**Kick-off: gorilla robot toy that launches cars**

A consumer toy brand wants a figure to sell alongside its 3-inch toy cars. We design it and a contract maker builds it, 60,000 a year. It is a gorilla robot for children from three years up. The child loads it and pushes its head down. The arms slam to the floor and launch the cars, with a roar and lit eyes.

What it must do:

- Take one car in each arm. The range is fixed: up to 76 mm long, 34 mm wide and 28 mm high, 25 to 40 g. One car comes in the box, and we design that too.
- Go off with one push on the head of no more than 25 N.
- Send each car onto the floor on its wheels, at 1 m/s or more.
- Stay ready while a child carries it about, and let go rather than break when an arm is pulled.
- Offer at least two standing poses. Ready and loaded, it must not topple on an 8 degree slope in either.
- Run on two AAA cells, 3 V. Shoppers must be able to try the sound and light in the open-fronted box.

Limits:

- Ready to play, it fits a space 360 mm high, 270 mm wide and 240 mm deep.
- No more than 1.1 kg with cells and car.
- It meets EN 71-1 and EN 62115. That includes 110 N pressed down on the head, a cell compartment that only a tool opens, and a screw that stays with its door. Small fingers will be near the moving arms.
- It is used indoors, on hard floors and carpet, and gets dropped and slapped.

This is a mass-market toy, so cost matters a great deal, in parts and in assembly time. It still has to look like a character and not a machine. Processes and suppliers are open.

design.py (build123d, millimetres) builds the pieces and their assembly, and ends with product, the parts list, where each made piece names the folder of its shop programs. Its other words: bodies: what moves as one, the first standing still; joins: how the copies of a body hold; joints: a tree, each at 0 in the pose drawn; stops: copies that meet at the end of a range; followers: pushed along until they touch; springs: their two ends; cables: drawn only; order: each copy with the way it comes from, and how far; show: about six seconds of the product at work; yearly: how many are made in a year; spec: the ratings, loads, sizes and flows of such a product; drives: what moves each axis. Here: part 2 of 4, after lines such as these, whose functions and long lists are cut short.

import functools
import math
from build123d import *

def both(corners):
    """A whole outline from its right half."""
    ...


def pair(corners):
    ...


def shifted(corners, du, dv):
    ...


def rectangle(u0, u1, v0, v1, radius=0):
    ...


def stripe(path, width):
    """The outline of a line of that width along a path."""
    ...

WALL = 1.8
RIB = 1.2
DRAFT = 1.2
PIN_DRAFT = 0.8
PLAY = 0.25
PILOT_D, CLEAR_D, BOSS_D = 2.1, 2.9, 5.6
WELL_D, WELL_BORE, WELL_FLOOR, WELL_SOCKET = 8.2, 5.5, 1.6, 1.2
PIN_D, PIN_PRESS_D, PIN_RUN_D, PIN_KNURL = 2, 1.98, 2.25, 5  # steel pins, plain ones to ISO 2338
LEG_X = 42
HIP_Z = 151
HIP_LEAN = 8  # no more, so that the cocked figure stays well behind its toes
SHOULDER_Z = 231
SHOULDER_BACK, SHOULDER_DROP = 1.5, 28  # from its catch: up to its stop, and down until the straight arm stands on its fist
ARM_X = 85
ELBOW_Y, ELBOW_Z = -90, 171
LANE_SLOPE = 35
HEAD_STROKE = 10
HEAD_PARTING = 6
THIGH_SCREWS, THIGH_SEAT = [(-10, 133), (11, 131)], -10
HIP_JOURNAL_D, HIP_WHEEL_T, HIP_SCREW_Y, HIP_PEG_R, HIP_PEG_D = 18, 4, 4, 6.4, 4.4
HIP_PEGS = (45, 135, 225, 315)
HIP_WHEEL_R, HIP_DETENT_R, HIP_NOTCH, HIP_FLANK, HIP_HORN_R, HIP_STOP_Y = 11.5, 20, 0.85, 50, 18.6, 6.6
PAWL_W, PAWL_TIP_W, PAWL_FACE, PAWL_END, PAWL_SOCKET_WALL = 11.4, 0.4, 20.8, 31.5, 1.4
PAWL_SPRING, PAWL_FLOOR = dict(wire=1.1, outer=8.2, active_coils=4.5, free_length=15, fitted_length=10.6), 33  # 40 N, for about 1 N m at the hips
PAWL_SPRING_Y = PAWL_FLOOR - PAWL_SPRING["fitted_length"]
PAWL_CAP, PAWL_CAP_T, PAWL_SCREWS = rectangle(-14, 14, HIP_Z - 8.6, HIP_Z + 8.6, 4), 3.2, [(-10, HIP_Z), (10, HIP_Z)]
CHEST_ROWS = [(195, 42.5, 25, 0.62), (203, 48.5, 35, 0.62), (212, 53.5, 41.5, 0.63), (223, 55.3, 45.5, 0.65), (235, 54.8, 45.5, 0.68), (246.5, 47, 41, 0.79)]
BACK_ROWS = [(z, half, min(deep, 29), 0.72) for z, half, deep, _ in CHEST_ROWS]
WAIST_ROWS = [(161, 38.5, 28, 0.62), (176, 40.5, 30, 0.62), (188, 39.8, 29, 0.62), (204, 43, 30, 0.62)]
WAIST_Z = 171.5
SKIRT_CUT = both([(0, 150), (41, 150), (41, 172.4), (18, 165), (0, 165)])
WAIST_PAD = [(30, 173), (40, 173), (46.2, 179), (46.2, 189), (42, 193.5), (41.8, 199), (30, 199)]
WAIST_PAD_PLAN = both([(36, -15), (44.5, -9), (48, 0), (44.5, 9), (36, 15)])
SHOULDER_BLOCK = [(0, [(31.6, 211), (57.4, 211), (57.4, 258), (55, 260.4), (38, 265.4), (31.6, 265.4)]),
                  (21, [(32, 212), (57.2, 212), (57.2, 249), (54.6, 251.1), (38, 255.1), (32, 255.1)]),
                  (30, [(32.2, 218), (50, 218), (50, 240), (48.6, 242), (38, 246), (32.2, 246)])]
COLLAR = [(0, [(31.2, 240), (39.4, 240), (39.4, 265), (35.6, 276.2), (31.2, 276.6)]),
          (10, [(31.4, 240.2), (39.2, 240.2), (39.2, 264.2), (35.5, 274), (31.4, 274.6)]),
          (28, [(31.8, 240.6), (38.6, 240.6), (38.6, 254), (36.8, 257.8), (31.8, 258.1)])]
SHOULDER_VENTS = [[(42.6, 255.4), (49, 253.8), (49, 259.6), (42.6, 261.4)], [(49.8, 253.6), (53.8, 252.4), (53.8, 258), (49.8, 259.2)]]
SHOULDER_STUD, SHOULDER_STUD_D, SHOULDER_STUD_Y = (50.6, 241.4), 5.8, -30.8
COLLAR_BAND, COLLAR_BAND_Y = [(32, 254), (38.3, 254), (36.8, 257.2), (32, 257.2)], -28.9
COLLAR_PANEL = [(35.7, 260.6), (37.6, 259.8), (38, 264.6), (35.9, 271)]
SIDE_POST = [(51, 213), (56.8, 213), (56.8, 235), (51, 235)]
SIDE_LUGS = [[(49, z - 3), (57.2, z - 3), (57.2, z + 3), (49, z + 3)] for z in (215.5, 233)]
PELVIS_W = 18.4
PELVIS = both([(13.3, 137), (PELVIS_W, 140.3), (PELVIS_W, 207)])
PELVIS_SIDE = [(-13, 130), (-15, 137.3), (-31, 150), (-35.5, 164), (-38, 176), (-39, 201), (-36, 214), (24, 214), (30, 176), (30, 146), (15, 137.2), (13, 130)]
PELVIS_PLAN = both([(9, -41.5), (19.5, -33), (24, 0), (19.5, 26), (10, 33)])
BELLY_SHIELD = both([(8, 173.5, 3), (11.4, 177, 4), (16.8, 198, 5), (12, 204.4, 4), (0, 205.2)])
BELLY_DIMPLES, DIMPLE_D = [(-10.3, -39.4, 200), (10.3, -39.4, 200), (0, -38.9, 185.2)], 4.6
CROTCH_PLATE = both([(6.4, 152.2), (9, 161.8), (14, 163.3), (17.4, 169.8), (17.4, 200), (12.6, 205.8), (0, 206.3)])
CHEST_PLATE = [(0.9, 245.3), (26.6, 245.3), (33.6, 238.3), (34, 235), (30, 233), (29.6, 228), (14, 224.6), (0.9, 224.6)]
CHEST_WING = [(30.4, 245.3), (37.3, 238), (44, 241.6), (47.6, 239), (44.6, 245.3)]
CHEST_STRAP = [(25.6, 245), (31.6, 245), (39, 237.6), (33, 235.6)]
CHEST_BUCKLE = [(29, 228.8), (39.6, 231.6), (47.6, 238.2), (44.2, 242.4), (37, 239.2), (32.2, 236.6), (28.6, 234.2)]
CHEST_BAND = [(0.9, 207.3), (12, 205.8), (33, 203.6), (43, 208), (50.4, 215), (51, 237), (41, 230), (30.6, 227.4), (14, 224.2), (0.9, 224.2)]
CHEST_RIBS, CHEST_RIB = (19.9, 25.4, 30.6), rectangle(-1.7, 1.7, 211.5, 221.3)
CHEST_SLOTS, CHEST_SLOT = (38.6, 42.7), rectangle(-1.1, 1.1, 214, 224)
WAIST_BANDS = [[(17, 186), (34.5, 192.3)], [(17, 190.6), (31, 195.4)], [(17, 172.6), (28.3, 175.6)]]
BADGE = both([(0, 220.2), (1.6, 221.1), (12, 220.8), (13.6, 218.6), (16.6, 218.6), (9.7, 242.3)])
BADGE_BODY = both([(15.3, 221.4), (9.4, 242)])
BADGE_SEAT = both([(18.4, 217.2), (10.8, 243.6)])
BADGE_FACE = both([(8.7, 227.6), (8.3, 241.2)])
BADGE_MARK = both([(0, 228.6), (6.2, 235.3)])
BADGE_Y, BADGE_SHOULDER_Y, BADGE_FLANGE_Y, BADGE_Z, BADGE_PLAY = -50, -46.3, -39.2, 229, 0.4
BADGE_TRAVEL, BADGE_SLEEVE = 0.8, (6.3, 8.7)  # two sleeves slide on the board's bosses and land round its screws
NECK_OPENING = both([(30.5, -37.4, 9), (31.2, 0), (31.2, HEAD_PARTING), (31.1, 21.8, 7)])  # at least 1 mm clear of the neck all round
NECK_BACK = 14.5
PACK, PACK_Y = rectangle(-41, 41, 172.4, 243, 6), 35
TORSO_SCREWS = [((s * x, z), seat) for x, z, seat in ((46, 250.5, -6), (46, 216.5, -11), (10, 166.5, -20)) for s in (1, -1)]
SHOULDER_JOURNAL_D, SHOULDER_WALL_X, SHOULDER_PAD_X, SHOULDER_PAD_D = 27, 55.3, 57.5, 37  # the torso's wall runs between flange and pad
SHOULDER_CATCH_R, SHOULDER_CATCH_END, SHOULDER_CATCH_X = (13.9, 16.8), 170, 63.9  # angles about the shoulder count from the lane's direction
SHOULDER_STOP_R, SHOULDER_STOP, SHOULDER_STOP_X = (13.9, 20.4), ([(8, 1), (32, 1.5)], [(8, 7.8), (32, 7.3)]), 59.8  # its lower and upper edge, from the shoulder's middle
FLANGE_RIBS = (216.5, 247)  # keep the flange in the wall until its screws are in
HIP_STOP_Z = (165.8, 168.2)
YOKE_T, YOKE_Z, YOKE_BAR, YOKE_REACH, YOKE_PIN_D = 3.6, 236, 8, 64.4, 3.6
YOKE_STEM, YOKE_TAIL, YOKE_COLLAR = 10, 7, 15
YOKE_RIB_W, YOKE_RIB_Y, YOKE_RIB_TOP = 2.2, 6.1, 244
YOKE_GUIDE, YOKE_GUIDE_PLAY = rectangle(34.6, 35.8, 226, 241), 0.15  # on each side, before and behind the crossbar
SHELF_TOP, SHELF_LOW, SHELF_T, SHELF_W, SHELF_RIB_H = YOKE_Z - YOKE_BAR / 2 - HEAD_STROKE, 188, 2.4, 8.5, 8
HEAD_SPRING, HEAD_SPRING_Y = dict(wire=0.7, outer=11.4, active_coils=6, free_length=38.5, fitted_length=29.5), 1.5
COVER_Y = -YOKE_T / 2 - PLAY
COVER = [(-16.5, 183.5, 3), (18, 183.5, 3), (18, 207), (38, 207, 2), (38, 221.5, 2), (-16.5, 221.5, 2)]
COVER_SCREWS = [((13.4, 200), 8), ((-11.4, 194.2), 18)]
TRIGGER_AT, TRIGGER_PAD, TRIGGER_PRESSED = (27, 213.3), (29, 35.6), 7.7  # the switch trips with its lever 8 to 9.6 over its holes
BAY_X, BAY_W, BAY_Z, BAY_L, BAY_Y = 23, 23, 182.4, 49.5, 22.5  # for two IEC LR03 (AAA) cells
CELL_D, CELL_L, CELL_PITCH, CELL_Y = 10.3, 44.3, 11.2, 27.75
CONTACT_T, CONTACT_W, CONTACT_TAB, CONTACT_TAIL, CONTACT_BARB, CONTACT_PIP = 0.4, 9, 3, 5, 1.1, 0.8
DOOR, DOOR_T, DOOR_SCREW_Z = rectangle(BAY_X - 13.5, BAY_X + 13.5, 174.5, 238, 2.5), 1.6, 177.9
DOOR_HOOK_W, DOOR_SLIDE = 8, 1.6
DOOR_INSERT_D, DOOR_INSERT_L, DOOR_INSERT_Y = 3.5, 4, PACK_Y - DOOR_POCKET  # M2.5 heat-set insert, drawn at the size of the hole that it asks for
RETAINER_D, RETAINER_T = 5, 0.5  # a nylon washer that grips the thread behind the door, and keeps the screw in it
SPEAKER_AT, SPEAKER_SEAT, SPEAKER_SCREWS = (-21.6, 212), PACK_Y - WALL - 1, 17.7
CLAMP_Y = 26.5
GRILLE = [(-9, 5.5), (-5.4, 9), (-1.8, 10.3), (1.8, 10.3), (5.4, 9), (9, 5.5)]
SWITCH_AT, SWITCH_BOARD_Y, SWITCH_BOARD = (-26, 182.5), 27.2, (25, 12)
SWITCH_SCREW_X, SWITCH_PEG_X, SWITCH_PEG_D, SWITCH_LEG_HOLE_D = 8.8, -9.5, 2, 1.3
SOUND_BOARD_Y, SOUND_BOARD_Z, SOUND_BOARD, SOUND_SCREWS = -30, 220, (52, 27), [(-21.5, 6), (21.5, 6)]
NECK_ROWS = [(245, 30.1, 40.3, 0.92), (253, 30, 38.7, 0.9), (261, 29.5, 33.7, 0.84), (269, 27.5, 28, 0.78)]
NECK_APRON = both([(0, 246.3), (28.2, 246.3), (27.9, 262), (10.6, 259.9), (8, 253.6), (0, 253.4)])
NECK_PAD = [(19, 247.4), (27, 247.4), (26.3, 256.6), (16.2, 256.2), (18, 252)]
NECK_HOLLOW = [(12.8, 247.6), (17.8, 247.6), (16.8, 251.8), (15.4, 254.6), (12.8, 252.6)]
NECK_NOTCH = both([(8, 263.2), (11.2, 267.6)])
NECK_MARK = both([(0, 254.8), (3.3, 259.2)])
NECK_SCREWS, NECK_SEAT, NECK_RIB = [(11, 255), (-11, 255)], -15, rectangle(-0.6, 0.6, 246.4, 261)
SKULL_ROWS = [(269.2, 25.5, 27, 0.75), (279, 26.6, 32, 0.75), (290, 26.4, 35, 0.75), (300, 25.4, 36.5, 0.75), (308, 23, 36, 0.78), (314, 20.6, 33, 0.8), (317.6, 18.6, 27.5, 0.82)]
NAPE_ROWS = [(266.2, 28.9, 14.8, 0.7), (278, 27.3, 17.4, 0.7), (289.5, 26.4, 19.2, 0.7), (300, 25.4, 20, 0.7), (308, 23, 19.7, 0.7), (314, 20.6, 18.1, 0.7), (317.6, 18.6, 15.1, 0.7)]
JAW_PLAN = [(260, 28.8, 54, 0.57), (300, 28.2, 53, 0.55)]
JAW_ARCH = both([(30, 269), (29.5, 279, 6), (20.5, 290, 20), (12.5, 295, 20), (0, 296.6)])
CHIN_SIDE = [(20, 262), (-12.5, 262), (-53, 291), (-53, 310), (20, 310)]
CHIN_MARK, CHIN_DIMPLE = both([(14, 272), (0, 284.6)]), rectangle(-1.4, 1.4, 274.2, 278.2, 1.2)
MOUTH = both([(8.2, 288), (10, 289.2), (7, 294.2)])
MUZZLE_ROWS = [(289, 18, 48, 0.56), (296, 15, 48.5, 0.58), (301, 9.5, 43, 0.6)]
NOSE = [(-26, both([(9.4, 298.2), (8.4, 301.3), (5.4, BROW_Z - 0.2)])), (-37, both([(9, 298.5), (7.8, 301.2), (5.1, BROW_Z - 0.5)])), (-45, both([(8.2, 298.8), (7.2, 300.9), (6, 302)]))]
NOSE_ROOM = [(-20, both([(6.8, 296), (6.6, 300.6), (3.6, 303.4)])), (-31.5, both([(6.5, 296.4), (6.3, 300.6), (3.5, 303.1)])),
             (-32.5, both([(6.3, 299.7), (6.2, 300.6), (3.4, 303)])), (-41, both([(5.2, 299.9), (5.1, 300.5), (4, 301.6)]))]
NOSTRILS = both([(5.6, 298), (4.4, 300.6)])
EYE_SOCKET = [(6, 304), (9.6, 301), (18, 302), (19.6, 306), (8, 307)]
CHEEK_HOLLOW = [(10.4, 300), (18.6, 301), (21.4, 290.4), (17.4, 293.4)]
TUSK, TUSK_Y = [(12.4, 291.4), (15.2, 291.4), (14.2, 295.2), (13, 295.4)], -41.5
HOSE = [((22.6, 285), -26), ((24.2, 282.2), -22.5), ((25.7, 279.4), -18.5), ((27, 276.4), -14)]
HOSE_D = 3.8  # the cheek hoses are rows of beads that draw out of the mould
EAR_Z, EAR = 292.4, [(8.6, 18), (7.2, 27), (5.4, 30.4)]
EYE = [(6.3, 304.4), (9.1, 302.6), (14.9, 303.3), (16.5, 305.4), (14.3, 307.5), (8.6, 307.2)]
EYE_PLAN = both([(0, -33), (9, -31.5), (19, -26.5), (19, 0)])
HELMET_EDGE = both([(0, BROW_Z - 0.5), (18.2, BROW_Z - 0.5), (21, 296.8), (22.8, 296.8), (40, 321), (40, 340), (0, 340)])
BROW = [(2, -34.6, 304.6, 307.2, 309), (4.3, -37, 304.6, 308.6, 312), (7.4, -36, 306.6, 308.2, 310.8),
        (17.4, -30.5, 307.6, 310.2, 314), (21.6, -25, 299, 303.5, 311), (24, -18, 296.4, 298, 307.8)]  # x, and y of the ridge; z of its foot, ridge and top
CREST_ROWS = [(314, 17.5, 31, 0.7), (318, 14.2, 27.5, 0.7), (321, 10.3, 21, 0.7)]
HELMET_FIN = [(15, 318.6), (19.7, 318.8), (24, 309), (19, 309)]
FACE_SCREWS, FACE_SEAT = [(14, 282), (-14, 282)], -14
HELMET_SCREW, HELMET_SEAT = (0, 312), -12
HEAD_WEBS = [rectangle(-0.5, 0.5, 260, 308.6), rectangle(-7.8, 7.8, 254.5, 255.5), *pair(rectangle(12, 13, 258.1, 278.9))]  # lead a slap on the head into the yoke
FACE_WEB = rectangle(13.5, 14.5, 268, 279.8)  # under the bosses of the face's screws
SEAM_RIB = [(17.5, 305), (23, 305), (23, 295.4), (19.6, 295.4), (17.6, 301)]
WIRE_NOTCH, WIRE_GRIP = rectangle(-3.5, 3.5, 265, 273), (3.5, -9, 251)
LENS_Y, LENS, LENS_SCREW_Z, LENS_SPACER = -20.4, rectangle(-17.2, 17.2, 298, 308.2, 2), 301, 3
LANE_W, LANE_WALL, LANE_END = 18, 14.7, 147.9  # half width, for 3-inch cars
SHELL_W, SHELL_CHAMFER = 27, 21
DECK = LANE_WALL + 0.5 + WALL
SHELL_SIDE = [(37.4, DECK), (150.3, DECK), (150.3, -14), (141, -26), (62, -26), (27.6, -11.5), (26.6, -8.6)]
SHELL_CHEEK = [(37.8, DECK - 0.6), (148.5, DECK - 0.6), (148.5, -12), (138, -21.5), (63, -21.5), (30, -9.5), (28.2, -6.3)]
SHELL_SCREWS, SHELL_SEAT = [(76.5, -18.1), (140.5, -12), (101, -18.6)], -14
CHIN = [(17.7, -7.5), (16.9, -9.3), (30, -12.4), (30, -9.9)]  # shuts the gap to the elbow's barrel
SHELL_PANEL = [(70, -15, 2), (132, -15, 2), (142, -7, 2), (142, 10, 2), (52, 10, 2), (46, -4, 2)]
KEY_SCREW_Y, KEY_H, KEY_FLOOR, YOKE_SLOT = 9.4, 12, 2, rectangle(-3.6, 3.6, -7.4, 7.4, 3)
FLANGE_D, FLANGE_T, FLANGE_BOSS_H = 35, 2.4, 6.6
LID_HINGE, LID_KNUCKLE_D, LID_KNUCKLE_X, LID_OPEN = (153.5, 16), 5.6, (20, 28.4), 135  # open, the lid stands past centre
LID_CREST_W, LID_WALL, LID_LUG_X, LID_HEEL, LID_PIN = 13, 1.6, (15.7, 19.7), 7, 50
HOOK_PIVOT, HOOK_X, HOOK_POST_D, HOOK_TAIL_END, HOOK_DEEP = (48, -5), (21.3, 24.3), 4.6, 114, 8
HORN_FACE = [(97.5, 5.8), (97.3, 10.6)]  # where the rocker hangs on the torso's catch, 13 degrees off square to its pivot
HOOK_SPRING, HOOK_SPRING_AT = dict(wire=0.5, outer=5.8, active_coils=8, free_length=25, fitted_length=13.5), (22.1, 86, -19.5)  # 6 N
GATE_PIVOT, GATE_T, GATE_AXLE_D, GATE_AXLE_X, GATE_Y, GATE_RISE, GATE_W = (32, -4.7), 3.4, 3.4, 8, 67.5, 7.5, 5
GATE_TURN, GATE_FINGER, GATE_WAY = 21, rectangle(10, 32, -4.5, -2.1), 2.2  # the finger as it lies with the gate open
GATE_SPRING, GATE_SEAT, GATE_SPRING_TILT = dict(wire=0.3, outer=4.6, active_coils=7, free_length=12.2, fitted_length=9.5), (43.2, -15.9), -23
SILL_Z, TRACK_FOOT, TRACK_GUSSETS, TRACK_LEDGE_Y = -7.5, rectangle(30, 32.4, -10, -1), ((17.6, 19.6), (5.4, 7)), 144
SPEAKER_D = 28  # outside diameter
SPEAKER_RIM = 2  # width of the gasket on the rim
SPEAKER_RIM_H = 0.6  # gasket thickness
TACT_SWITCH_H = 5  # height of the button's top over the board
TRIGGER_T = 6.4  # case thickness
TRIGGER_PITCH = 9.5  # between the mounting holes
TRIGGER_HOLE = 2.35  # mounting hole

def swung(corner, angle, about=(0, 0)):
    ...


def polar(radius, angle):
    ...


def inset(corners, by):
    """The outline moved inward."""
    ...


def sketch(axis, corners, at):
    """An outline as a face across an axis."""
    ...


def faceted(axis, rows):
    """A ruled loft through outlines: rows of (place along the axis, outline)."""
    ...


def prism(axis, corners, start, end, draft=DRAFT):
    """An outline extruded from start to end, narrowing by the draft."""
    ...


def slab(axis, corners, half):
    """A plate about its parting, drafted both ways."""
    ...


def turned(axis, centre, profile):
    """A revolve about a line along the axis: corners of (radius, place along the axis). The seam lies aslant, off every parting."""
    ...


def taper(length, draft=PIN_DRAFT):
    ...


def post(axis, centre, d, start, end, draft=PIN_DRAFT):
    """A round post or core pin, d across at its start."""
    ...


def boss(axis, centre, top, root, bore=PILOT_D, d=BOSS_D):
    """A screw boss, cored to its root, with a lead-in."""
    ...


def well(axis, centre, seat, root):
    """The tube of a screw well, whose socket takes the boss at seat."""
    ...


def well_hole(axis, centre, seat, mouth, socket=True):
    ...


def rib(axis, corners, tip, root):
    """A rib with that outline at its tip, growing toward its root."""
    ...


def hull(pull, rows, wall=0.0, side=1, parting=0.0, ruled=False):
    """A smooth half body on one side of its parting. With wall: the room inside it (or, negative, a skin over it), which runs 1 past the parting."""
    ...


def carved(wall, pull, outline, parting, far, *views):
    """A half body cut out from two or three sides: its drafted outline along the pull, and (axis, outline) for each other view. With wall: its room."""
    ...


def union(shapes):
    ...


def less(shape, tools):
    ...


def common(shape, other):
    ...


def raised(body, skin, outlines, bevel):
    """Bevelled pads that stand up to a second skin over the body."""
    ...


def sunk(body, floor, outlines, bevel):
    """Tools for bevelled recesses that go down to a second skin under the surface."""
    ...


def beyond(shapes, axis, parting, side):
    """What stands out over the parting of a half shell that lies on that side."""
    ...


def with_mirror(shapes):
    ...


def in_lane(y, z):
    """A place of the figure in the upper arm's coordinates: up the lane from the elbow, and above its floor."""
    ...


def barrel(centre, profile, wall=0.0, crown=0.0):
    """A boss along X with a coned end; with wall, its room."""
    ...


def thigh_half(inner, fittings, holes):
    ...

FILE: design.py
def inner_thigh(takes_thread):
    """Four pegs key each journal to the hip wheel, and two screws draw the journals together."""
    end = LEG_X - HIP_WHEEL_T / 2
    screws = [(y, HIP_Z) for y in (-HIP_SCREW_Y, HIP_SCREW_Y)]
    fittings = [boss("X", at, -THIGH_SEAT, 32) for at in THIGH_SCREWS]
    if takes_thread:
        fittings += [post("X", at, BOSS_D + 0.8, end - 8, end, -PIN_DRAFT) for at in screws]
    holes = [post("X", at, PILOT_D if takes_thread else CLEAR_D, end + 1, end - 9) for at in screws]
    with BuildPart() as thigh:
        add(thigh_half(True, fittings, holes))
        add([post("X", swung((HIP_PEG_R, 0), angle, (0, HIP_Z)), HIP_PEG_D, end, end + HIP_WHEEL_T / 2 - 0.1, 2) for angle in HIP_PEGS])
    return thigh.part


def make_thigh_inner_left():
    with BuildPart() as thigh:
        add(inner_thigh(False).mirror(Plane.YZ))
    return thigh.part


def make_thigh_inner_right():
    with BuildPart() as thigh:
        add(inner_thigh(True))
    return thigh.part


def make_hip_wheel():
    """One notch for standing and one for leaning; at each end a flank of the horn lies flat on a rib of the torso."""
    slope = math.tan(math.radians(HIP_FLANK))
    root, mouth = HIP_DETENT_R - HIP_NOTCH - PAWL_TIP_W / 2 / slope, HIP_NOTCH + 0.3
    horn = both([(HIP_STOP_Y / math.cos(math.radians(HIP_LEAN / 2)) - r * math.tan(math.radians(HIP_LEAN / 2)), r, corner) for r, corner in ((8, 0), (HIP_HORN_R, 0.6))])
    with BuildPart() as wheel:
        with BuildSketch(Plane.YZ.offset(-HIP_WHEEL_T / 2)):
            Circle(HIP_DETENT_R)
            Polygon((0, -HIP_WHEEL_R + 1), polar(HIP_DETENT_R + 2, -HIP_LEAN), polar(HIP_DETENT_R + 2, 2 * HIP_LEAN), (0, HIP_WHEEL_R - 1), align=None, mode=Mode.INTERSECT)
            Circle(HIP_WHEEL_R)
            add(sketch("Z", [swung(corner, HIP_LEAN / 2) for corner in horn], 0))
            with PolarLocations(root, 2, 0, 2 * HIP_LEAN):
                Polygon((0, 0), (mouth, -mouth * slope), (mouth, mouth * slope), align=None, mode=Mode.SUBTRACT)
            with Locations((-HIP_SCREW_Y, 0), (HIP_SCREW_Y, 0)):
                Circle(CLEAR_D / 2, mode=Mode.SUBTRACT)
            with Locations(*(polar(HIP_PEG_R, angle) for angle in HIP_PEGS)):
                Circle(HIP_PEG_D / 2 + 0.08, mode=Mode.SUBTRACT)
        extrude(amount=HIP_WHEEL_T, taper=PIN_DRAFT)
    return wheel.part


def pawl_outline(play=0.0):
    half = PAWL_W / 2 + play
    return rectangle(-half, half, -half, half, 2.4 + play)


def make_hip_pawl():
    """A square cup along Y that holds the spring; its chisel nose lies on both flanks of the wheel's notch."""
    tip = HIP_DETENT_R - HIP_NOTCH
    spread, wide = PAWL_TIP_W / 2 + (PAWL_FACE - tip) * math.tan(math.radians(HIP_FLANK)), HIP_WHEEL_T / 2 + 1.2
    with BuildPart() as pawl:
        add(prism("Y", pawl_outline(), PAWL_FACE, PAWL_END, PIN_DRAFT))
        add(faceted("Y", [(PAWL_FACE, rectangle(-wide - 0.2, wide + 0.2, -spread, spread)), (tip, rectangle(-wide, wide, -PAWL_TIP_W / 2, PAWL_TIP_W / 2))]))
        add(post("Y", (0, 0), PAWL_SPRING["outer"] + 0.4, PAWL_SPRING_Y, PAWL_END + 0.1, -PIN_DRAFT), mode=Mode.SUBTRACT)
    return pawl.part


def make_pawl_cap():
    """Screwed on from outside once the torso is shut, so that the spring's push never acts on an open shell."""
    with BuildPart() as cap:
        add(prism("Y", inset(PAWL_CAP, 0.3), PAWL_FLOOR, PAWL_FLOOR + PAWL_CAP_T, 10))
        add(post("Y", (0, HIP_Z), PAWL_SPRING["outer"] - 2 * PAWL_SPRING["wire"] - 0.4, PAWL_FLOOR, PAWL_FLOOR - 1.8, 10))
        add([post("Y", at, CLEAR_D, PAWL_FLOOR - 1, PAWL_FLOOR + PAWL_CAP_T + 1, 0) for at in PAWL_SCREWS], mode=Mode.SUBTRACT)
    return cap.part


def stacked(rows, side, wall=0.0):
    """A faceted half body along Y through rows of (depth, outline); with wall, its room."""
    depths = [-(wall > 0), *(deep - wall * 0.4 for deep, _ in rows[1:-1]), rows[-1][0] - wall]
    return faceted("Y", [(side * deep, inset(corners, wall)) for deep, (_, corners) in zip(depths, rows)])


def torso_bodies(wall, side):
    """Chest, waist, pelvis, shoulders, collar and hip pads on the front (-1) or back (1) of the parting."""
    waist = hull("Y", WAIST_ROWS, wall, side)
    skirted = side < 0 and not wall
    floor = prism("Y", rectangle(-60, 60, 150, WAIST_Z + wall), -2 * side, 40 * side, PIN_DRAFT if skirted else -PIN_DRAFT)
    bodies = [hull("Y", CHEST_ROWS if side < 0 else BACK_ROWS, wall, side),
              less(waist, [common(floor, hull("Y", WAIST_ROWS, WALL, side)), prism("Y", SKIRT_CUT, 2, -40, -PIN_DRAFT)] if skirted else [floor]),
              carved(wall, "Y", PELVIS, 0, 42 * side, ("X", PELVIS_SIDE), ("Z", PELVIS_PLAN))]
    bodies += with_mirror([stacked(SHOULDER_BLOCK, side, wall), stacked(COLLAR, side, wall), carved(wall, "Y", WAIST_PAD, 0, 22 * side, ("Z", WAIST_PAD_PLAN))])
    if side > 0:
        bodies += [prism("Y", inset(PACK, wall), -(wall > 0), PACK_Y - wall), prism("Y", inset(PAWL_CAP, wall), PAWL_FLOOR - wall, 16, -DRAFT)]
    return bodies


def torso_openings():
    """For the neck, and the bearings of the hips and the shoulders."""
    shoulder = post("X", (0, SHOULDER_Z), SHOULDER_JOURNAL_D + 0.4, SHOULDER_WALL_X - 2, 60, 0)
    return [prism("Z", NECK_OPENING, 240, 252, 0), post("X", (0, HIP_Z), HIP_JOURNAL_D + 0.4, -PELVIS_W - 1, PELVIS_W + 1, 0), *with_mirror([shoulder])]


def round_shoulder(radii, edges, x0, x1):
    """The part of a ring round the shoulder that lies between two edges, each a line that runs outward; in the upper arm's coordinates."""
    (r0, r1), (first, last) = radii, edges
    return common(turned("X", in_lane(0, SHOULDER_Z), [(r0, x0), (r1, x0), (r1, x1), (r0, x1)]), prism("X", [*first, *last[::-1]], x0 - 1, x1 + 1, 0))


def spoke(angle):
    return [swung((r, 0), angle, in_lane(0, SHOULDER_Z)) for r in (8, 32)]


def catch_face(turn=0.0):
    """The edge of the catch that the rocker's horn lies on, as it stands in an arm that has dropped so far."""
    (y0, z0), (y1, z1), (y, z) = *HORN_FACE, in_lane(0, SHOULDER_Z)
    return [swung((y0 + (y1 - y0) * t - y, z0 + (z1 - z0) * t - z), -turn, (y, z)) for t in (-0.6, 3)]


def on_torso(shape):
    """What is drawn on +X in the upper arm's y and z, on both sides of the torso."""
    return with_mirror([Location((0, ELBOW_Y, ELBOW_Z), (LANE_SLOPE, 0, 0)) * shape])


def stop_edges(drop=0.0, back=0.0):
    """The edges of the torso's stop, as they stand in an arm that has dropped or gone back so far."""
    return [on_shoulder([swung(corner, turn) for corner in edge]) for edge, turn in zip(SHOULDER_STOP, (-drop, back))]


def shoulder_catches():
    """They hold the arms up."""
    return on_torso(round_shoulder(SHOULDER_CATCH_R, (catch_face(), spoke(SHOULDER_CATCH_END)), SHOULDER_WALL_X + 1, SHOULDER_CATCH_X))


def yoke_guides(side):
    return [rib("Y", corners, side * (YOKE_T / 2 + YOKE_GUIDE_PLAY), side * 45) for corners in pair(YOKE_GUIDE)]


def hip_stop(side):
    """The back's rib joins two screw wells; the front's stands between them, with a web against buckling."""
    (low, high), half = HIP_STOP_Z, 8 if side > 0 else 4.4
    stop = rib("Y", rectangle(-half, half, low, high), side * HIP_STOP_Y, side * 42)
    return stop if side > 0 else stop + rib("Y", rectangle(-RIB / 2, RIB / 2, high - 1, high + 5), -HIP_STOP_Y - 1, -42)


def chest_relief():
    """The chest plates with their straps, vent ribs, waist bands, belly shield, side posts and studs."""
    chest, band, groove, plate, high, strap, buckle = [hull("Y", CHEST_ROWS, -by, -1) for by in (0, 1.1, 0.3, 1.4, 2.7, 0.7, 2.1)]
    waist = [hull("Y", WAIST_ROWS, -by, -1) for by in (0, 0.8)]
    pads = [less(pad, sunk(band, groove, [shifted(CHEST_SLOT, x, 0) for x in CHEST_SLOTS], 0.5)) for pad in raised(chest, band, [CHEST_BAND], 0.8)]
    pads += [*raised(chest, plate, [CHEST_PLATE, CHEST_WING], 0.9), *raised(band, high, [shifted(CHEST_RIB, x, 0) for x in CHEST_RIBS], 0.8)]
    pads += [*raised(chest, strap, [CHEST_STRAP], 0.3), *raised(chest, buckle, [CHEST_BUCKLE], 1)]
    pads += raised(*waist, [stripe(path, 2.8) for path in WAIST_BANDS], 0.7)
    for corners, deep in ((SIDE_POST, 26.5), *((lug, 28.5) for lug in SIDE_LUGS)):
        x0, x1 = corners[0][0], corners[1][0]
        pads.append(common(prism("Y", corners, -12, -deep - 1), prism("Z", rectangle(x0, x1, -deep, 0, (x1 - x0) / 2 - 0.1), 200, 250, 0)))
    r = SHOULDER_STUD_D / 2
    pads += [turned("Y", SHOULDER_STUD, [(0, -20), (r + 0.2, -20), (r, SHOULDER_STUD_Y + 0.6), (r - 0.7, SHOULDER_STUD_Y), (0, SHOULDER_STUD_Y)]), prism("Y", COLLAR_BAND, -27.4, COLLAR_BAND_Y, 15)]
    pads.append(faceted("Y", [(0, rectangle(17, PELVIS_W + 0.02, 164.9, 172)), (-26, rectangle(17, PELVIS_W + 0.4, 165.4, 172))]))  # ties the skirt to the pelvis
    belly = [carved(0, "Y", inset(PELVIS, -1), -10, -46, ("X", inset(PELVIS_SIDE, -by)), ("Z", inset(PELVIS_PLAN, -by))) for by in (0, 1, 2.1)]
    return [*with_mirror(pads), *raised(belly[0], belly[1], [CROTCH_PLATE], 1.1), *raised(belly[1], belly[2], [BELLY_SHIELD], 1.5)]


def make_torso_front():
    fittings = [boss("Y", at, seat, -42) for at, seat in TORSO_SCREWS]
    fittings += [boss("Y", (x, SOUND_BOARD_Z + z), SOUND_BOARD_Y, -48) for x, z in SOUND_SCREWS]
    fittings += [hip_stop(-1), rib("Y", BADGE_SEAT, BADGE_FLANGE_Y, -50), *yoke_guides(-1)]
    with BuildPart() as front:
        add(torso_bodies(0, -1))
        add(chest_relief())
        for rows, outlines, bevel in ((SHOULDER_BLOCK, SHOULDER_VENTS, 0.7), (COLLAR, [COLLAR_PANEL], 0.4)):
            add(with_mirror(sunk(stacked(rows, -1), stacked(rows, -1, 0.6), outlines, bevel)), mode=Mode.SUBTRACT)
        add(less(union(torso_bodies(WALL, -1)), fittings), mode=Mode.SUBTRACT)
        add([post("Y", (x, z), DIMPLE_D + 3, y - 2.6, y, 36) for x, y, z in BELLY_DIMPLES], mode=Mode.SUBTRACT)
        add([*torso_openings(), prism("Y", inset(BADGE, -PLAY - 0.1), BADGE_FLANGE_Y + 1, -52, PIN_DRAFT)], mode=Mode.SUBTRACT)
        add(shoulder_catches())
    return front.part


def contact_places():
    """x and z of the tabs of the cells' contacts, along the bay's lower and upper end."""
    return [(BAY_X + s * CELL_PITCH / 2, z) for z in (BAY_Z + CONTACT_BARB / 2, BAY_Z + BAY_L - CONTACT_BARB / 2) for s in (-1, 1)]


def speaker_screws():
    return [(SPEAKER_AT[0], SPEAKER_AT[1] + s * SPEAKER_SCREWS) for s in (1, -1)]

def back_fittings():
    """Screw wells, cell bay, yoke guides, pawl socket and the seats of speaker and switches."""
    bay = rectangle(BAY_X - BAY_W / 2, BAY_X + BAY_W / 2, BAY_Z, BAY_Z + BAY_L)
    root, (sx, sz) = PACK_Y, SWITCH_AT
    fittings = [well("Y", at, seat, root) for at, seat in TORSO_SCREWS]
    fittings += [rib("Y", inset(bay, -1.5), BAY_Y - 1.6, root), hip_stop(1), post("Y", (BAY_X, DOOR_SCREW_Z), 8, DOOR_INSERT_Y - DOOR_INSERT_L - 2.4, root, -PIN_DRAFT)]
    fittings += [rib("Y", rectangle(-SHELF_W, BAY_X - BAY_W / 2 - 0.7, z - SHELF_T, z), COVER_Y, root) for z in (SHELF_TOP, SHELF_LOW)]
    fittings += [rib("Y", corners, YOKE_T / 2 + PLAY + 0.3, root) for corners in pair(rectangle(YOKE_STEM / 2 + 0.6, YOKE_STEM / 2 + 0.6 + RIB, SHELF_TOP - 1, SHELF_TOP + SHELF_RIB_H))]  # carry a slap on the head
    fittings.append(rib("Y", rectangle(-RIB / 2, RIB / 2, SHELF_LOW - 1, SHELF_TOP - 1), HEAD_SPRING_Y + HEAD_SPRING["outer"] / 2 + 1.2, root))
    fittings += [*yoke_guides(1), *(rib("Y", corners, 0.3, root) for z in FLANGE_RIBS for corners in pair(rectangle(47, SHOULDER_WALL_X - FLANGE_T - 0.4, z - RIB / 2, z + RIB / 2)))]
    fittings += [boss("Y", at, seat, BAY_Y - 1 if at[0] > 0 else root) for at, seat in COVER_SCREWS]
    mouth, wall, half = PAWL_FACE - 0.2, PAWL_W / 2 + PLAY + PAWL_SOCKET_WALL / 2, PAWL_W / 2 + PLAY + PAWL_SOCKET_WALL
    fittings.append(rib("Y", both([(half, PELVIS[0][1]), (half, HIP_Z + half, 4)]), mouth, root))
    fittings += [post("Y", at, BOSS_D, mouth + 1, root, -PIN_DRAFT) for at in PAWL_SCREWS]
    webs = [rectangle(-RIB / 2, RIB / 2, HIP_Z + wall, HIP_STOP_Z[0] + 1), *pair(rectangle(wall, PELVIS_W, HIP_Z - RIB / 2, HIP_Z + RIB / 2))]
    fittings += [rib("Y", web, mouth + 0.5, root) for web in webs]  # carry the pawl spring's push
    r = SPEAKER_D / 2
    fittings.append(turned("Y", SPEAKER_AT, [(r - SPEAKER_RIM, root), (r - SPEAKER_RIM, SPEAKER_SEAT), (r + 0.2, SPEAKER_SEAT), (r + 0.3, SPEAKER_SEAT - 2), (r + 1.4, SPEAKER_SEAT - 2), (r + 1.5, root)]))
    fittings += [boss("Y", at, CLAMP_Y, root) for at in speaker_screws()]
    fittings += [boss("Y", (sx + SWITCH_SCREW_X, sz), SWITCH_BOARD_Y, root), stepped_peg((sx + SWITCH_PEG_X, sz), SWITCH_PEG_D, SWITCH_BOARD_Y - 2.2, SWITCH_BOARD_Y, root)]
    fittings += [stepped_peg((TRIGGER_AT[0] + s * TRIGGER_PITCH / 2, TRIGGER_AT[1]), TRIGGER_HOLE - 0.15, COVER_Y + 1, COVER_Y + TRIGGER_T + 0.1, BAY_Y - 1) for s in (1, -1)]
    return fittings


def stepped_peg(at, d, tip, shoulder, root):
    r = d / 2
    return turned("Y", at, [(0, tip), (r - 0.35, tip), (r - taper(shoulder - tip), tip + 0.4), (r, shoulder), (r + 0.7, shoulder), (r + 0.7 + taper(root - shoulder), root), (0, root)])


def make_torso_back():
    fittings, outside, (sx, sz) = back_fittings(), PACK_Y + 1, SWITCH_AT
    holes = [well_hole("Y", at, seat, outside) for at, seat in TORSO_SCREWS]
    holes.append(prism("Y", rectangle(BAY_X - BAY_W / 2, BAY_X + BAY_W / 2, BAY_Z, BAY_Z + BAY_L), BAY_Y, outside, -PIN_DRAFT))
    holes += [prism("Y", rectangle(x - CONTACT_TAB / 2, x + CONTACT_TAB / 2, z - CONTACT_BARB / 2, z + CONTACT_BARB / 2), BAY_Y + 0.01, BAY_Y - 2.5, 0) for x, z in contact_places()]
    holes += [prism("Y", rectangle(-w / 2 - PLAY, w / 2 + PLAY, z - SHELF_T - 1, z + 1), YOKE_T / 2 + PLAY, COVER_Y - 1, -DRAFT) for w, z in ((YOKE_STEM, SHELF_TOP), (YOKE_TAIL, SHELF_LOW))]
    holes += [prism("Y", rectangle(-YOKE_RIB_W / 2 - 0.4, YOKE_RIB_W / 2 + 0.4, z - SHELF_T - 1, z + 1), YOKE_RIB_Y + 0.5, 0, -DRAFT) for z in (SHELF_TOP, SHELF_LOW)]
    grooves = rectangle(-PAWL_W / 2 - 0.7, PAWL_W / 2 + 0.7, -1.5, 1.5)  # for the mark of the pawl's gate
    holes += [prism("Y", shifted(corners, 0, HIP_Z), PAWL_FACE - 0.3, outside, -0.6) for corners in (pawl_outline(0.15), grooves)]
    holes += [post("Y", at, PILOT_D + 0.1, outside, PAWL_FACE + 2.4, 0.6) for at in PAWL_SCREWS]
    holes += [prism("Y", shifted(rectangle(x - 1, x + 1, -high, high, 0.9), *SPEAKER_AT), outside, SPEAKER_SEAT, 0) for x, high in GRILLE]
    holes.append(prism("Y", rectangle(sx - 2.4, sx + 2.4, sz - 1.2, sz + 1.2), outside, PACK_Y - WALL - 0.1, 0))
    holes.append(prism("Y", rectangle(BAY_X - DOOR_HOOK_W / 2 - PLAY, BAY_X + DOOR_HOOK_W / 2 + PLAY, DOOR[2][1] - 1.7 - DOOR_SLIDE, DOOR[2][1] + 0.1), outside, PACK_Y - WALL - 0.1, 0))
    holes += [post("Y", (BAY_X, DOOR_SCREW_Z), DOOR_INSERT_D - 0.02, outside, DOOR_INSERT_Y - DOOR_INSERT_L - 1.2, 0), post("Y", (BAY_X, DOOR_SCREW_Z), RETAINER_D + 0.5, DOOR_INSERT_Y, outside, -PIN_DRAFT)]
    with BuildPart() as back:
        add(torso_bodies(0, 1))
        add(less(union(torso_bodies(WALL, 1)), fittings), mode=Mode.SUBTRACT)
        add(beyond(fittings, "Y", 0, 1))
        add(torso_openings(), mode=Mode.SUBTRACT)
        add(holes, mode=Mode.SUBTRACT)
        add(on_torso(round_shoulder(SHOULDER_STOP_R, stop_edges(), SHOULDER_WALL_X + 1, SHOULDER_STOP_X)))  # the shoulders' stops
    return back.part


def make_badge():
    """A milky lens over two lamps, and the try-me button: its flange stays behind the chest, its stem lies over the tactile switch, and its sleeves take a hard push."""
    (x, z), (bore, sleeve), flange = SOUND_SCREWS[1], BADGE_SLEEVE, BADGE_FLANGE_Y + 1.2
    at = (x, SOUND_BOARD_Z + z)
    arm = [rib("Y", rectangle(14.6, x - bore / 2 - 0.3, at[1] + dz - 0.6, at[1] + dz + 0.6), flange + 4, BADGE_FLANGE_Y) for dz in (-1.8, 1.8)]
    room = [(BADGE_FLANGE_Y + 2, inset(BADGE_BODY, 1.1)), (BADGE_SHOULDER_Y + 0.6, inset(BADGE_BODY, 1.3)), (BADGE_Y + WALL, inset(BADGE_FACE, 0.7))]
    with BuildPart() as badge:
        add(prism("Y", BADGE_SEAT, BADGE_FLANGE_Y, flange))
        add(with_mirror([*arm, post("Y", at, sleeve + 0.2, BADGE_FLANGE_Y, SOUND_BOARD_Y - BADGE_TRAVEL)]))
        add(with_mirror([post("Y", at, bore, BADGE_FLANGE_Y - 1, SOUND_BOARD_Y, -0.6)]), mode=Mode.SUBTRACT)
        add(prism("Y", BADGE, BADGE_FLANGE_Y, BADGE_SHOULDER_Y, PIN_DRAFT))
        add(faceted("Y", [(BADGE_SHOULDER_Y, BADGE_BODY), (BADGE_Y, BADGE_FACE)]))
        add([faceted("Y", room), prism("Y", BADGE_MARK, BADGE_Y - 0.1, BADGE_Y + 0.8, 45)], mode=Mode.SUBTRACT)
        add(post("Y", (0, BADGE_Z), 3.4, BADGE_Y + WALL - 0.2, SOUND_BOARD_Y - TACT_SWITCH_H - BADGE_PLAY, DRAFT))
    return badge.part


def make_battery_door():
    top, inside = DOOR[2][1], PACK_Y - WALL - 0.15
    hook = [(PACK_Y + 0.5, top - 0.1), (PACK_Y, top), (inside, top), (inside, top + DOOR_SLIDE - 0.1), (inside - 1.3, top + DOOR_SLIDE - 0.2), (inside - 1.3, top - 1.4), (PACK_Y + 0.5, top - 1.5)]
    with BuildPart() as door:
        add(prism("Y", DOOR, PACK_Y, PACK_Y + DOOR_T, 20))
        add(prism("X", hook, BAY_X - DOOR_HOOK_W / 2, BAY_X + DOOR_HOOK_W / 2, 0))
        add([prism("Y", rectangle(BAY_X - 9, BAY_X + 9, z - 0.6, z + 0.6), PACK_Y, CELL_Y + CELL_D / 2 + 0.3) for z in (BAY_Z + 12, BAY_Z + BAY_L - 12)])
        add(post("Y", (BAY_X, DOOR_SCREW_Z), CLEAR_D, PACK_Y - 1, PACK_Y + 3, 0), mode=Mode.SUBTRACT)
    return door.part


def make_yoke():
    """The plunger: its head is clamped in the neck, its ribbed stem runs in the shelves and its crossbar between guides. Its two pins press the hook rockers, and a pad the trigger."""
    low, high, collar, end = YOKE_Z - YOKE_BAR / 2, YOKE_Z + YOKE_BAR / 2, SHELF_TOP - SHELF_T, SHELF_LOW - SHELF_T - 2
    seat, x, r = SHELF_LOW + HEAD_SPRING["fitted_length"], NECK_SCREWS[0][0] + 7.5, YOKE_PIN_D / 2
    grip = [(YOKE_TAIL / 2, seat - 4), (YOKE_TAIL / 2 + 0.25, seat - 2), (YOKE_TAIL / 2 + 0.25, seat)]  # holds the spring by its end coil
    outline = both([(YOKE_TAIL / 2, end, 1), *grip, (YOKE_COLLAR / 2, seat), (YOKE_COLLAR / 2, collar), (YOKE_STEM / 2, collar),
                    (YOKE_STEM / 2, low), (43, low, 2), (49, YOKE_Z - r - 0.2), (49, YOKE_Z + r + 0.2), (40, high, 2), (x, high + 3, 3), (x, NECK_SCREWS[0][1] + 7.5, 5)])
    with BuildPart() as yoke:
        add([slab("Y", outline, YOKE_T / 2), slab("Y", rectangle(*TRIGGER_PAD, TRIGGER_AT[1] + TRIGGER_PRESSED + HEAD_STROKE, low + 1, 0.5), YOKE_T / 2 - 0.1)])
        add(rib("Y", rectangle(-YOKE_RIB_W / 2, YOKE_RIB_W / 2, end + 0.6, YOKE_RIB_TOP), YOKE_RIB_Y, 0))
        add(with_mirror([turned("X", (0, YOKE_Z), [(0, 48), (r - 0.05, 48), (r - 0.05, YOKE_REACH - 0.6), (r - 0.6, YOKE_REACH), (0, YOKE_REACH)])]))
        add([post("Y", at, WELL_D + 2 * taper(NECK_SEAT - 3, DRAFT) + 0.15, YOKE_T, -YOKE_T, 0) for at in NECK_SCREWS], mode=Mode.SUBTRACT)
    return yoke.part


def make_mechanism_cover():
    """Shuts the yoke's guides and holds the trigger switch on its pegs."""
    face, r = COVER_Y - WALL, HEAD_SPRING["outer"] / 2
    with BuildPart() as cover:
        add(prism("Y", COVER, COVER_Y, face))
        add([well("Y", at, seat, COVER_Y) for at, seat in COVER_SCREWS])
        add(prism("Y", rectangle(-r - 1, r + 1, SHELF_LOW - SHELF_T, SHELF_LOW), face, face - 2))
        add([well_hole("Y", at, seat, face - 1) for at, seat in COVER_SCREWS], mode=Mode.SUBTRACT)
        add(prism("Y", rectangle(-r, r, SHELF_LOW, SHELF_TOP - SHELF_T - 1.8), COVER_Y + 1, face - 3, 0), mode=Mode.SUBTRACT)
    return cover.part


def make_speaker_clamp():
    """A ring that bears on the back of the speaker's rim."""
    r, rim, top = SPEAKER_D / 2, SPEAKER_SEAT - SPEAKER_RIM_H - 0.5, CLAMP_Y - WELL_FLOOR
    x, z = SPEAKER_AT
    with BuildPart() as clamp:
        add(prism("Y", rectangle(x - 3.4, x + 3.4, z - SPEAKER_SCREWS - 3.4, z + SPEAKER_SCREWS + 3.4, 3.2), CLAMP_Y, top))
        add(post("Y", SPEAKER_AT, 2 * r, top, rim, DRAFT))
        add([post("Y", SPEAKER_AT, 2 * r - 3, top - 1, rim + 1, 1.5), *(post("Y", at, CLEAR_D, top - 1, CLAMP_Y + 1, 0) for at in speaker_screws())], mode=Mode.SUBTRACT)
    return clamp.part


def head_hull(rows, wall=0.0, side=-1):
    return hull("Y", rows, wall, side, HEAD_PARTING)


def wire_notch():
    return prism("Y", WIRE_NOTCH, HEAD_PARTING + 0.5, HEAD_PARTING - 6)


def open_foot(rows, side):
    """The neck is open below, for the yoke and the wires."""
    return common(head_hull([(240, *rows[0][1:]), (252, *rows[0][1:])], WALL + 0.6, side), prism("Z", rectangle(-40, 40, -50, 40), 240, 248.6, 0))


def make_neck_front():
    """The head back's wells pass through the yoke, which is clamped between a rib of each."""
    neck, apron, pad, floor, hollow = [head_hull(NECK_ROWS, -by) for by in (0, 1.4, 2.2, -0.7, 0.6)]
    x, y, z = WIRE_GRIP
    notches = [prism("Z", [(u - 1.1, y + 3.5), (u - 0.35, y - 1.2), (u + 0.35, y - 1.2), (u + 1.1, y + 3.5)], z - 2, z + 2, 0) for u in (x, -x)]
    comb = less(rib("Y", rectangle(-x - 2.6, x + 2.6, z - RIB / 2, z + RIB / 2), y + 3, -40), notches)  # wedges the eyes' wires, so that they flex below it
    fittings = [*(boss("Y", at, NECK_SEAT, -36) for at in NECK_SCREWS), rib("Y", NECK_RIB, -YOKE_T / 2, -40), comb]
    with BuildPart() as front:
        add([neck, *raised(neck, apron, [NECK_APRON], 0.9)])
        add(with_mirror(raised(apron, pad, [NECK_PAD], 0.7)))
        add([*sunk(neck, floor, [NECK_NOTCH, NECK_MARK], 0.6), *with_mirror(sunk(apron, hollow, [NECK_HOLLOW], 0.6))], mode=Mode.SUBTRACT)
        add(less(union([head_hull(NECK_ROWS, WALL), open_foot(NECK_ROWS, -1)]), fittings), mode=Mode.SUBTRACT)
        add(wire_notch(), mode=Mode.SUBTRACT)
    return front.part


def jaw(wall=0.0):
    return common(head_hull(JAW_PLAN, wall), carved(wall, "Y", JAW_ARCH, HEAD_PARTING, -56, ("X", CHIN_SIDE)))


def eye_windows():
    return [prism("Y", inset(corners, -0.3), -19, -37, PIN_DRAFT) for corners in pair(EYE)]


def helmet_side(by=0.0):
    """All that lies on the helmet's side of its seam with the face."""
    return prism("Y", inset(HELMET_EDGE, by), HEAD_PARTING + 1.5, -50, PIN_DRAFT)


def ears(wall, side):
    return with_mirror([common(barrel((HEAD_PARTING, EAR_Z), EAR, wall, 0.3), prism("Y", rectangle(0, 40, 280, 310), HEAD_PARTING - side * (wall > 0), side * 30, 0))])


def make_face_mask():
    fittings = [*(boss("Y", at, FACE_SEAT, -46) for at in FACE_SCREWS), boss("Y", (0, LENS_SCREW_Z), LENS_Y, -42), *(rib("Y", corners, -17, -30) for corners in pair(SEAM_RIB))]
    fittings += [rib("Y", web, FACE_SEAT - 2, -46) for web in pair(FACE_WEB)]
    r = HOSE_D / 2
    beads = [turned("Y", at, [(0, HEAD_PARTING), (r + 0.4, HEAD_PARTING), (r - 0.1, y + 0.2), (r - 0.6, y - 0.8), (r - 1.3, y - 1.2), (0, y - 1.2)]) for at, y in HOSE]
    chin = [prism("X", inset(CHIN_SIDE, -by), -20, 20, 0) for by in (0, 1.3, 0.6)]
    skull, hollow = head_hull(SKULL_ROWS), head_hull(SKULL_ROWS, 0.7)
    with BuildPart() as face:
        add(skull)
        add(with_mirror([*sunk(skull, hollow, [EYE_SOCKET], 0.9), *sunk(skull, hollow, [CHEEK_HOLLOW], 1.1)]), mode=Mode.SUBTRACT)
        add([jaw(), head_hull(MUZZLE_ROWS), faceted("Y", NOSE), *ears(0, -1)])
        add([*with_mirror([prism("Y", TUSK, -24, TUSK_Y, PIN_DRAFT), *beads]), *raised(chin[0], chin[1], [CHIN_MARK], 1.9)])
        add([*sunk(head_hull(JAW_PLAN), head_hull(JAW_PLAN, 0.7), [MOUTH], 0.6), *sunk(chin[1], chin[2], [CHIN_DIMPLE], 0.4), prism("Y", NOSTRILS, -46, -43.6, 10)], mode=Mode.SUBTRACT)
        add(less(union([head_hull(SKULL_ROWS, WALL), jaw(WALL), head_hull(MUZZLE_ROWS, WALL + 0.3), faceted("Y", NOSE_ROOM), *ears(WALL, -1)]), fittings), mode=Mode.SUBTRACT)
        add([helmet_side(-0.05), wire_notch(), *eye_windows()], mode=Mode.SUBTRACT)
    return face.part


def make_helmet():
    """The brow hangs over the eyes and runs down beside the cheeks."""
    sections = [(x, [(HEAD_PARTING, foot - 0.8), (y + 4.5, foot), (y, ridge), (y + 1.5, top), (HEAD_PARTING, top + 0.8)]) for x, y, foot, ridge, top in BROW]
    brow = common(faceted("X", [(-x, corners) for x, corners in sections[::-1]] + sections), prism("Y", rectangle(-23.9, 23.9, 290, 320), HEAD_PARTING, -40))
    with BuildPart() as helmet:
        add([head_hull(SKULL_ROWS), brow, head_hull(CREST_ROWS)])
        add([prism("Y", corners, HEAD_PARTING, -6) for corners in pair(HELMET_FIN)])
        add(helmet_side(), mode=Mode.INTERSECT)
        add(less(union([head_hull(SKULL_ROWS, WALL), head_hull([(311, *CREST_ROWS[0][1:]), *CREST_ROWS[1:]], WALL)]), [boss("Y", HELMET_SCREW, HELMET_SEAT, -34)]), mode=Mode.SUBTRACT)
        add(eye_windows(), mode=Mode.SUBTRACT)
    return helmet.part


def head_screws():
    return [*((at, NECK_SEAT) for at in NECK_SCREWS), *((at, FACE_SEAT) for at in FACE_SCREWS), (HELMET_SCREW, HELMET_SEAT)]


def make_head_back():
    """The back of head and neck in one; face, helmet and neck front are screwed to it."""
    neck = [(z, half, NECK_BACK, 0.9) for z, half, _, _ in NECK_ROWS]
    crest = [(z, half, deep / 2.2, full) for z, half, deep, full in CREST_ROWS]
    throat = head_hull([(262, 28, 14.3, 0.74), (277, 27.3, 14.3, 0.7)], WALL, 1)
    fittings = [*(well("Y", at, seat, 30) for at, seat in head_screws()), rib("Y", NECK_RIB, YOKE_T / 2, 30), *(rib("Y", web, HEAD_PARTING + 0.5, 30) for web in HEAD_WEBS)]
    fittings += [post("Y", at, WELL_D + 1.6, FACE_SEAT + 8, 30, -PIN_DRAFT) for at in FACE_SCREWS]  # thicker, against a slap on the head
    with BuildPart() as back:
        add([*(head_hull(rows, 0, 1) for rows in (NAPE_ROWS, neck, crest)), *ears(0, 1)])
        add([prism("Y", corners, HEAD_PARTING, 13) for corners in pair(HELMET_FIN)])
        add(less(union([hull("Y", NAPE_ROWS, WALL, 1, HEAD_PARTING, ruled=True), head_hull(neck, WALL, 1), head_hull([(311, *crest[0][1:]), *crest[1:]], WALL, 1), throat, open_foot(neck, 1), *ears(WALL, 1)]), fittings), mode=Mode.SUBTRACT)
        add(beyond(fittings, "Y", HEAD_PARTING, 1))
        add([well_hole("Y", at, seat, 30) for at, seat in head_screws()], mode=Mode.SUBTRACT)
    return back.part


def make_eye_lens():
    """Two hollow eyes on one bridge."""
    back = LENS_Y + 1.4
    with BuildPart() as lens:
        add(prism("Y", LENS, LENS_Y, back))
        add([carved(0, "Y", corners, LENS_Y, -36, ("Z", EYE_PLAN)) for corners in pair(EYE)])
        add(post("Y", (0, LENS_SCREW_Z), BOSS_D, back, LENS_Y + LENS_SPACER))
        add([prism("Y", rectangle(s * 15.9 - 0.6, s * 15.9 + 0.6, 298.5, 301.5), back, LENS_Y + LENS_SPACER) for s in (1, -1)])
        add([carved(0, "Y", inset(corners, 1.15), back + 1, -36, ("Z", inset(EYE_PLAN, 1.4))) for corners in pair(EYE)], mode=Mode.SUBTRACT)
        add(post("Y", (0, LENS_SCREW_Z), CLEAR_D, LENS_Y - 1, LENS_Y + 4, 0), mode=Mode.SUBTRACT)
    return lens.part


def shell_body(wall):
    """The shoulder shell on +X; with wall, its room."""
    rows = [(-(wall > 0), SHELL_SIDE), (SHELL_CHAMFER - wall * 0.4, inset(SHELL_SIDE, taper(SHELL_CHAMFER))), (SHELL_W - wall, SHELL_CHEEK)]
    return faceted("X", [(x, inset(corners, wall)) for x, corners in rows])


def on_shoulder(corners):
    """An outline about the shoulder's middle, upright in the figure, in the upper arm's coordinates."""
    return [swung(corner, -LANE_SLOPE, in_lane(0, SHOULDER_Z)) for corner in corners]


def key_screws():
    return on_shoulder([(-KEY_SCREW_Y, 0), (KEY_SCREW_Y, 0)])


def on_shell_floor(corners):
    """An outline about the gate spring's foot, square to the shell's sloping floor."""
    return [swung(corner, GATE_SPRING_TILT, GATE_SEAT) for corner in corners]


def yoke_slot():
    """The room that the yoke's pin needs in the turning shoulder."""
    return [swung(corner, -SHOULDER_DROP / 2) for corner in YOKE_SLOT]


def shoulder_root():
    """What the inner shell has toward the torso, and its holes: a thrust pad, the key that fills the flange's journal, and the slots for the yoke's pin, the catch and the stop."""
    centre, inside, end = in_lane(0, SHOULDER_Z), SHELL_W - WALL - 0.1, ARM_X - SHOULDER_WALL_X
    key = common(post("X", centre, SHOULDER_JOURNAL_D, SHELL_W - 1, end, 0), prism("X", on_shoulder(rectangle(-20, 20, -KEY_H / 2, KEY_H / 2)), SHELL_W - 1, end))
    roomy = lambda radii: (radii[0] - 0.3, radii[1] + 0.3)
    holes = [round_shoulder(roomy(SHOULDER_CATCH_R), (catch_face(SHOULDER_DROP + 0.5), spoke(SHOULDER_CATCH_END + SHOULDER_BACK + 0.5)), inside, end),
             round_shoulder(roomy(SHOULDER_STOP_R), stop_edges(SHOULDER_DROP, SHOULDER_BACK), inside, end),
             prism("X", on_shoulder(yoke_slot()), inside, end + 0.1, -PIN_DRAFT), *(well_hole("X", at, end - KEY_FLOOR + WELL_FLOOR, inside, False) for at in key_screws())]
    return [post("X", centre, SHOULDER_PAD_D, SHELL_W - 1, ARM_X - SHOULDER_PAD_X), key], holes


def shoulder_shell(inner):
    """The half on +X. Deck, ledge and a seat for its foot hold the track; the inner half carries the hook and turns in the torso."""
    r, (x0, x1), root = GATE_SPRING["outer"] / 2 + 0.2, LID_KNUCKLE_X, SHELL_W + 1
    (a, low, _), (b, _, _) = inset(TRACK_FOOT, -0.3)[:2]
    keeper = GATE_PIVOT[1] - GATE_AXLE_D / 2 - 0.4  # the seat's rear wall keeps the gate's axle in its forks
    seat = [(a - 1.8, SILL_Z + 0.5), (a, SILL_Z + 0.5), (a, low), (b, low), (b, keeper), (b + 1.6, keeper), (b + 1.6, low - 2.6), (a - 1.8, low - 0.6)]
    fittings = [boss("X", at, -SHELL_SEAT, root) if inner else well("X", at, SHELL_SEAT, root) for at in SHELL_SCREWS]
    fittings += [rib("X", seat, GATE_WAY, root), rib("X", rectangle(TRACK_LEDGE_Y, TRACK_LEDGE_Y + 5, -WALL - 1.7, -WALL - 0.35), 0.3, root)]
    fittings.append(less(rib("X", on_shell_floor(rectangle(-r - 1.1, r + 1.1, -1.2, 1.2)), -0.5, root), [Location((0, *GATE_SEAT), (GATE_SPRING_TILT, 0, 0)) * post("Z", (0, 0), 2 * r, 0, 3, 0)]))
    skin = [shell_body(0), turned("X", LID_HINGE, [(0, x0), (LID_KNUCKLE_D / 2, x0), (LID_KNUCKLE_D / 2 - 0.2, x1), (0, x1)]),
            prism("X", [(147.5, DECK - 1), (LID_HINGE[0], DECK + 0.5), (LID_HINGE[0], DECK - 3.2), (147.5, DECK - 5)], x0 + 0.1, SHELL_W - 3), prism("X", CHIN, 0, SHELL_CHAMFER + 1, 0.6)]
    holes = [prism("X", rectangle(20, LANE_END + 0.7, DECK - 4, 25), -1, LANE_W + 0.3, PIN_DRAFT), prism("X", [(20, SILL_Z), (b - 1, SILL_Z), (b - 1, keeper + 0.5), (HOOK_PIVOT[0] - 4, keeper + 0.5), (HOOK_PIVOT[0] - 4, 25), (20, 25)], -1, SHELL_W - WALL - 0.2, PIN_DRAFT),
             prism("X", rectangle(LANE_END - 0.4, 160, DECK - 5.6, 25), -1, x0, PIN_DRAFT), post("X", LID_HINGE, PIN_D + 0.2, x0 - 1, LID_PIN / 2 + 0.4),
             prism("X", [(10, -16), (a - 3.5, -16), (a - 3.5, SILL_Z - 1), (b, SILL_Z - 1), (b, 0), (10, 0)], -1, GATE_WAY, PIN_DRAFT)]
    if inner:
        (x, y, z), r = HOOK_SPRING_AT, HOOK_SPRING["outer"] / 2 + 0.2
        cup = [(-r - 1.3, -1.2), (r + 1.3, -1.2), (r + 1.3, 2.4), (r + 0.1, 2.4), (r + 0.1, -0.04), (-r - 0.1, -0.04), (-r - 0.1, 2.4), (-r - 1.3, 2.4)]
        fittings += [rib("X", shifted(cup, y, z), x - r, root), post("X", HOOK_PIVOT, HOOK_POST_D, SHELL_W - 1, LANE_W + 2.3), post("X", HOOK_PIVOT, HOOK_POST_D + 2.4, SHELL_W - 1, HOOK_X[1] + PLAY)]
        skin, holes = [[*these, *more] for these, more in zip((skin, holes), shoulder_root())]
    else:
        holes += [prism("X", SHELL_PANEL, SHELL_W + 0.1, SHELL_W - 0.5, 45), *(well_hole("X", at, SHELL_SEAT, root + 1) for at in SHELL_SCREWS)]
    with BuildPart() as shell:
        add(skin)
        add(less(shell_body(WALL), fittings), mode=Mode.SUBTRACT)
        if not inner:
            add(beyond(fittings[:len(SHELL_SCREWS)], "X", 0, 1))
        add(holes, mode=Mode.SUBTRACT)
    return shell.part


@functools.cache
def make_shoulder_outer_left():
    with BuildPart() as shell:
        add(shoulder_shell(False))
    return shell.part


def make_shoulder_outer_right():
    with BuildPart() as shell:
        add(make_shoulder_outer_left().mirror(Plane.YZ))
    return shell.part


@functools.cache
def make_shoulder_inner_right():
    with BuildPart() as shell:
        add(shoulder_shell(True))
    return shell.part


def make_shoulder_inner_left():
    with BuildPart() as shell:
        add(make_shoulder_inner_right().mirror(Plane.YZ))
    return shell.part

@functools.cache
def make_shoulder_flange_left():
    """It lies behind the torso's wall, with two segments of the journal in the bearing; the arm is screwed to it from outside. Its mouth lets the yoke's pin in."""
    screws, pin, reach = [(-KEY_SCREW_Y, 0), (KEY_SCREW_Y, 0)], YOKE_Z - SHOULDER_Z, SHOULDER_PAD_X - SHOULDER_WALL_X - 0.15
    mouth = rectangle(-FLANGE_D, 0, pin - YOKE_PIN_D / 2 - 0.2, pin + YOKE_PIN_D / 2 + 0.3)
    with BuildPart() as flange:
        add([post("X", (0, 0), FLANGE_D, -FLANGE_T, 0), turned("X", (0, 0), [(0, 0), (SHOULDER_JOURNAL_D / 2, 0), (SHOULDER_JOURNAL_D / 2, reach - 0.3), (SHOULDER_JOURNAL_D / 2 - 0.3, reach), (0, reach)])])
        add(prism("X", rectangle(-20, 20, -KEY_H / 2 - 0.03, KEY_H / 2 + 0.03), 0, reach + 1, -DRAFT), mode=Mode.SUBTRACT)
        add([post("X", at, BOSS_D, -FLANGE_T, -FLANGE_BOSS_H) for at in screws])
        add([prism("X", corners, -FLANGE_T - 0.01, reach + 1, -PIN_DRAFT) for corners in (yoke_slot(), mouth)], mode=Mode.SUBTRACT)
        add([turned("X", at, [(0, 0.1), (PILOT_D / 2 + 0.4, 0.1), (PILOT_D / 2, -0.4), (PILOT_D / 2 - 0.08, -FLANGE_BOSS_H - 0.1), (0, -FLANGE_BOSS_H - 0.1)]) for at in screws], mode=Mode.SUBTRACT)
    return flange.part


def make_shoulder_flange_right():
    with BuildPart() as flange:
        add(make_shoulder_flange_left().mirror(Plane.YZ))
    return flange.part
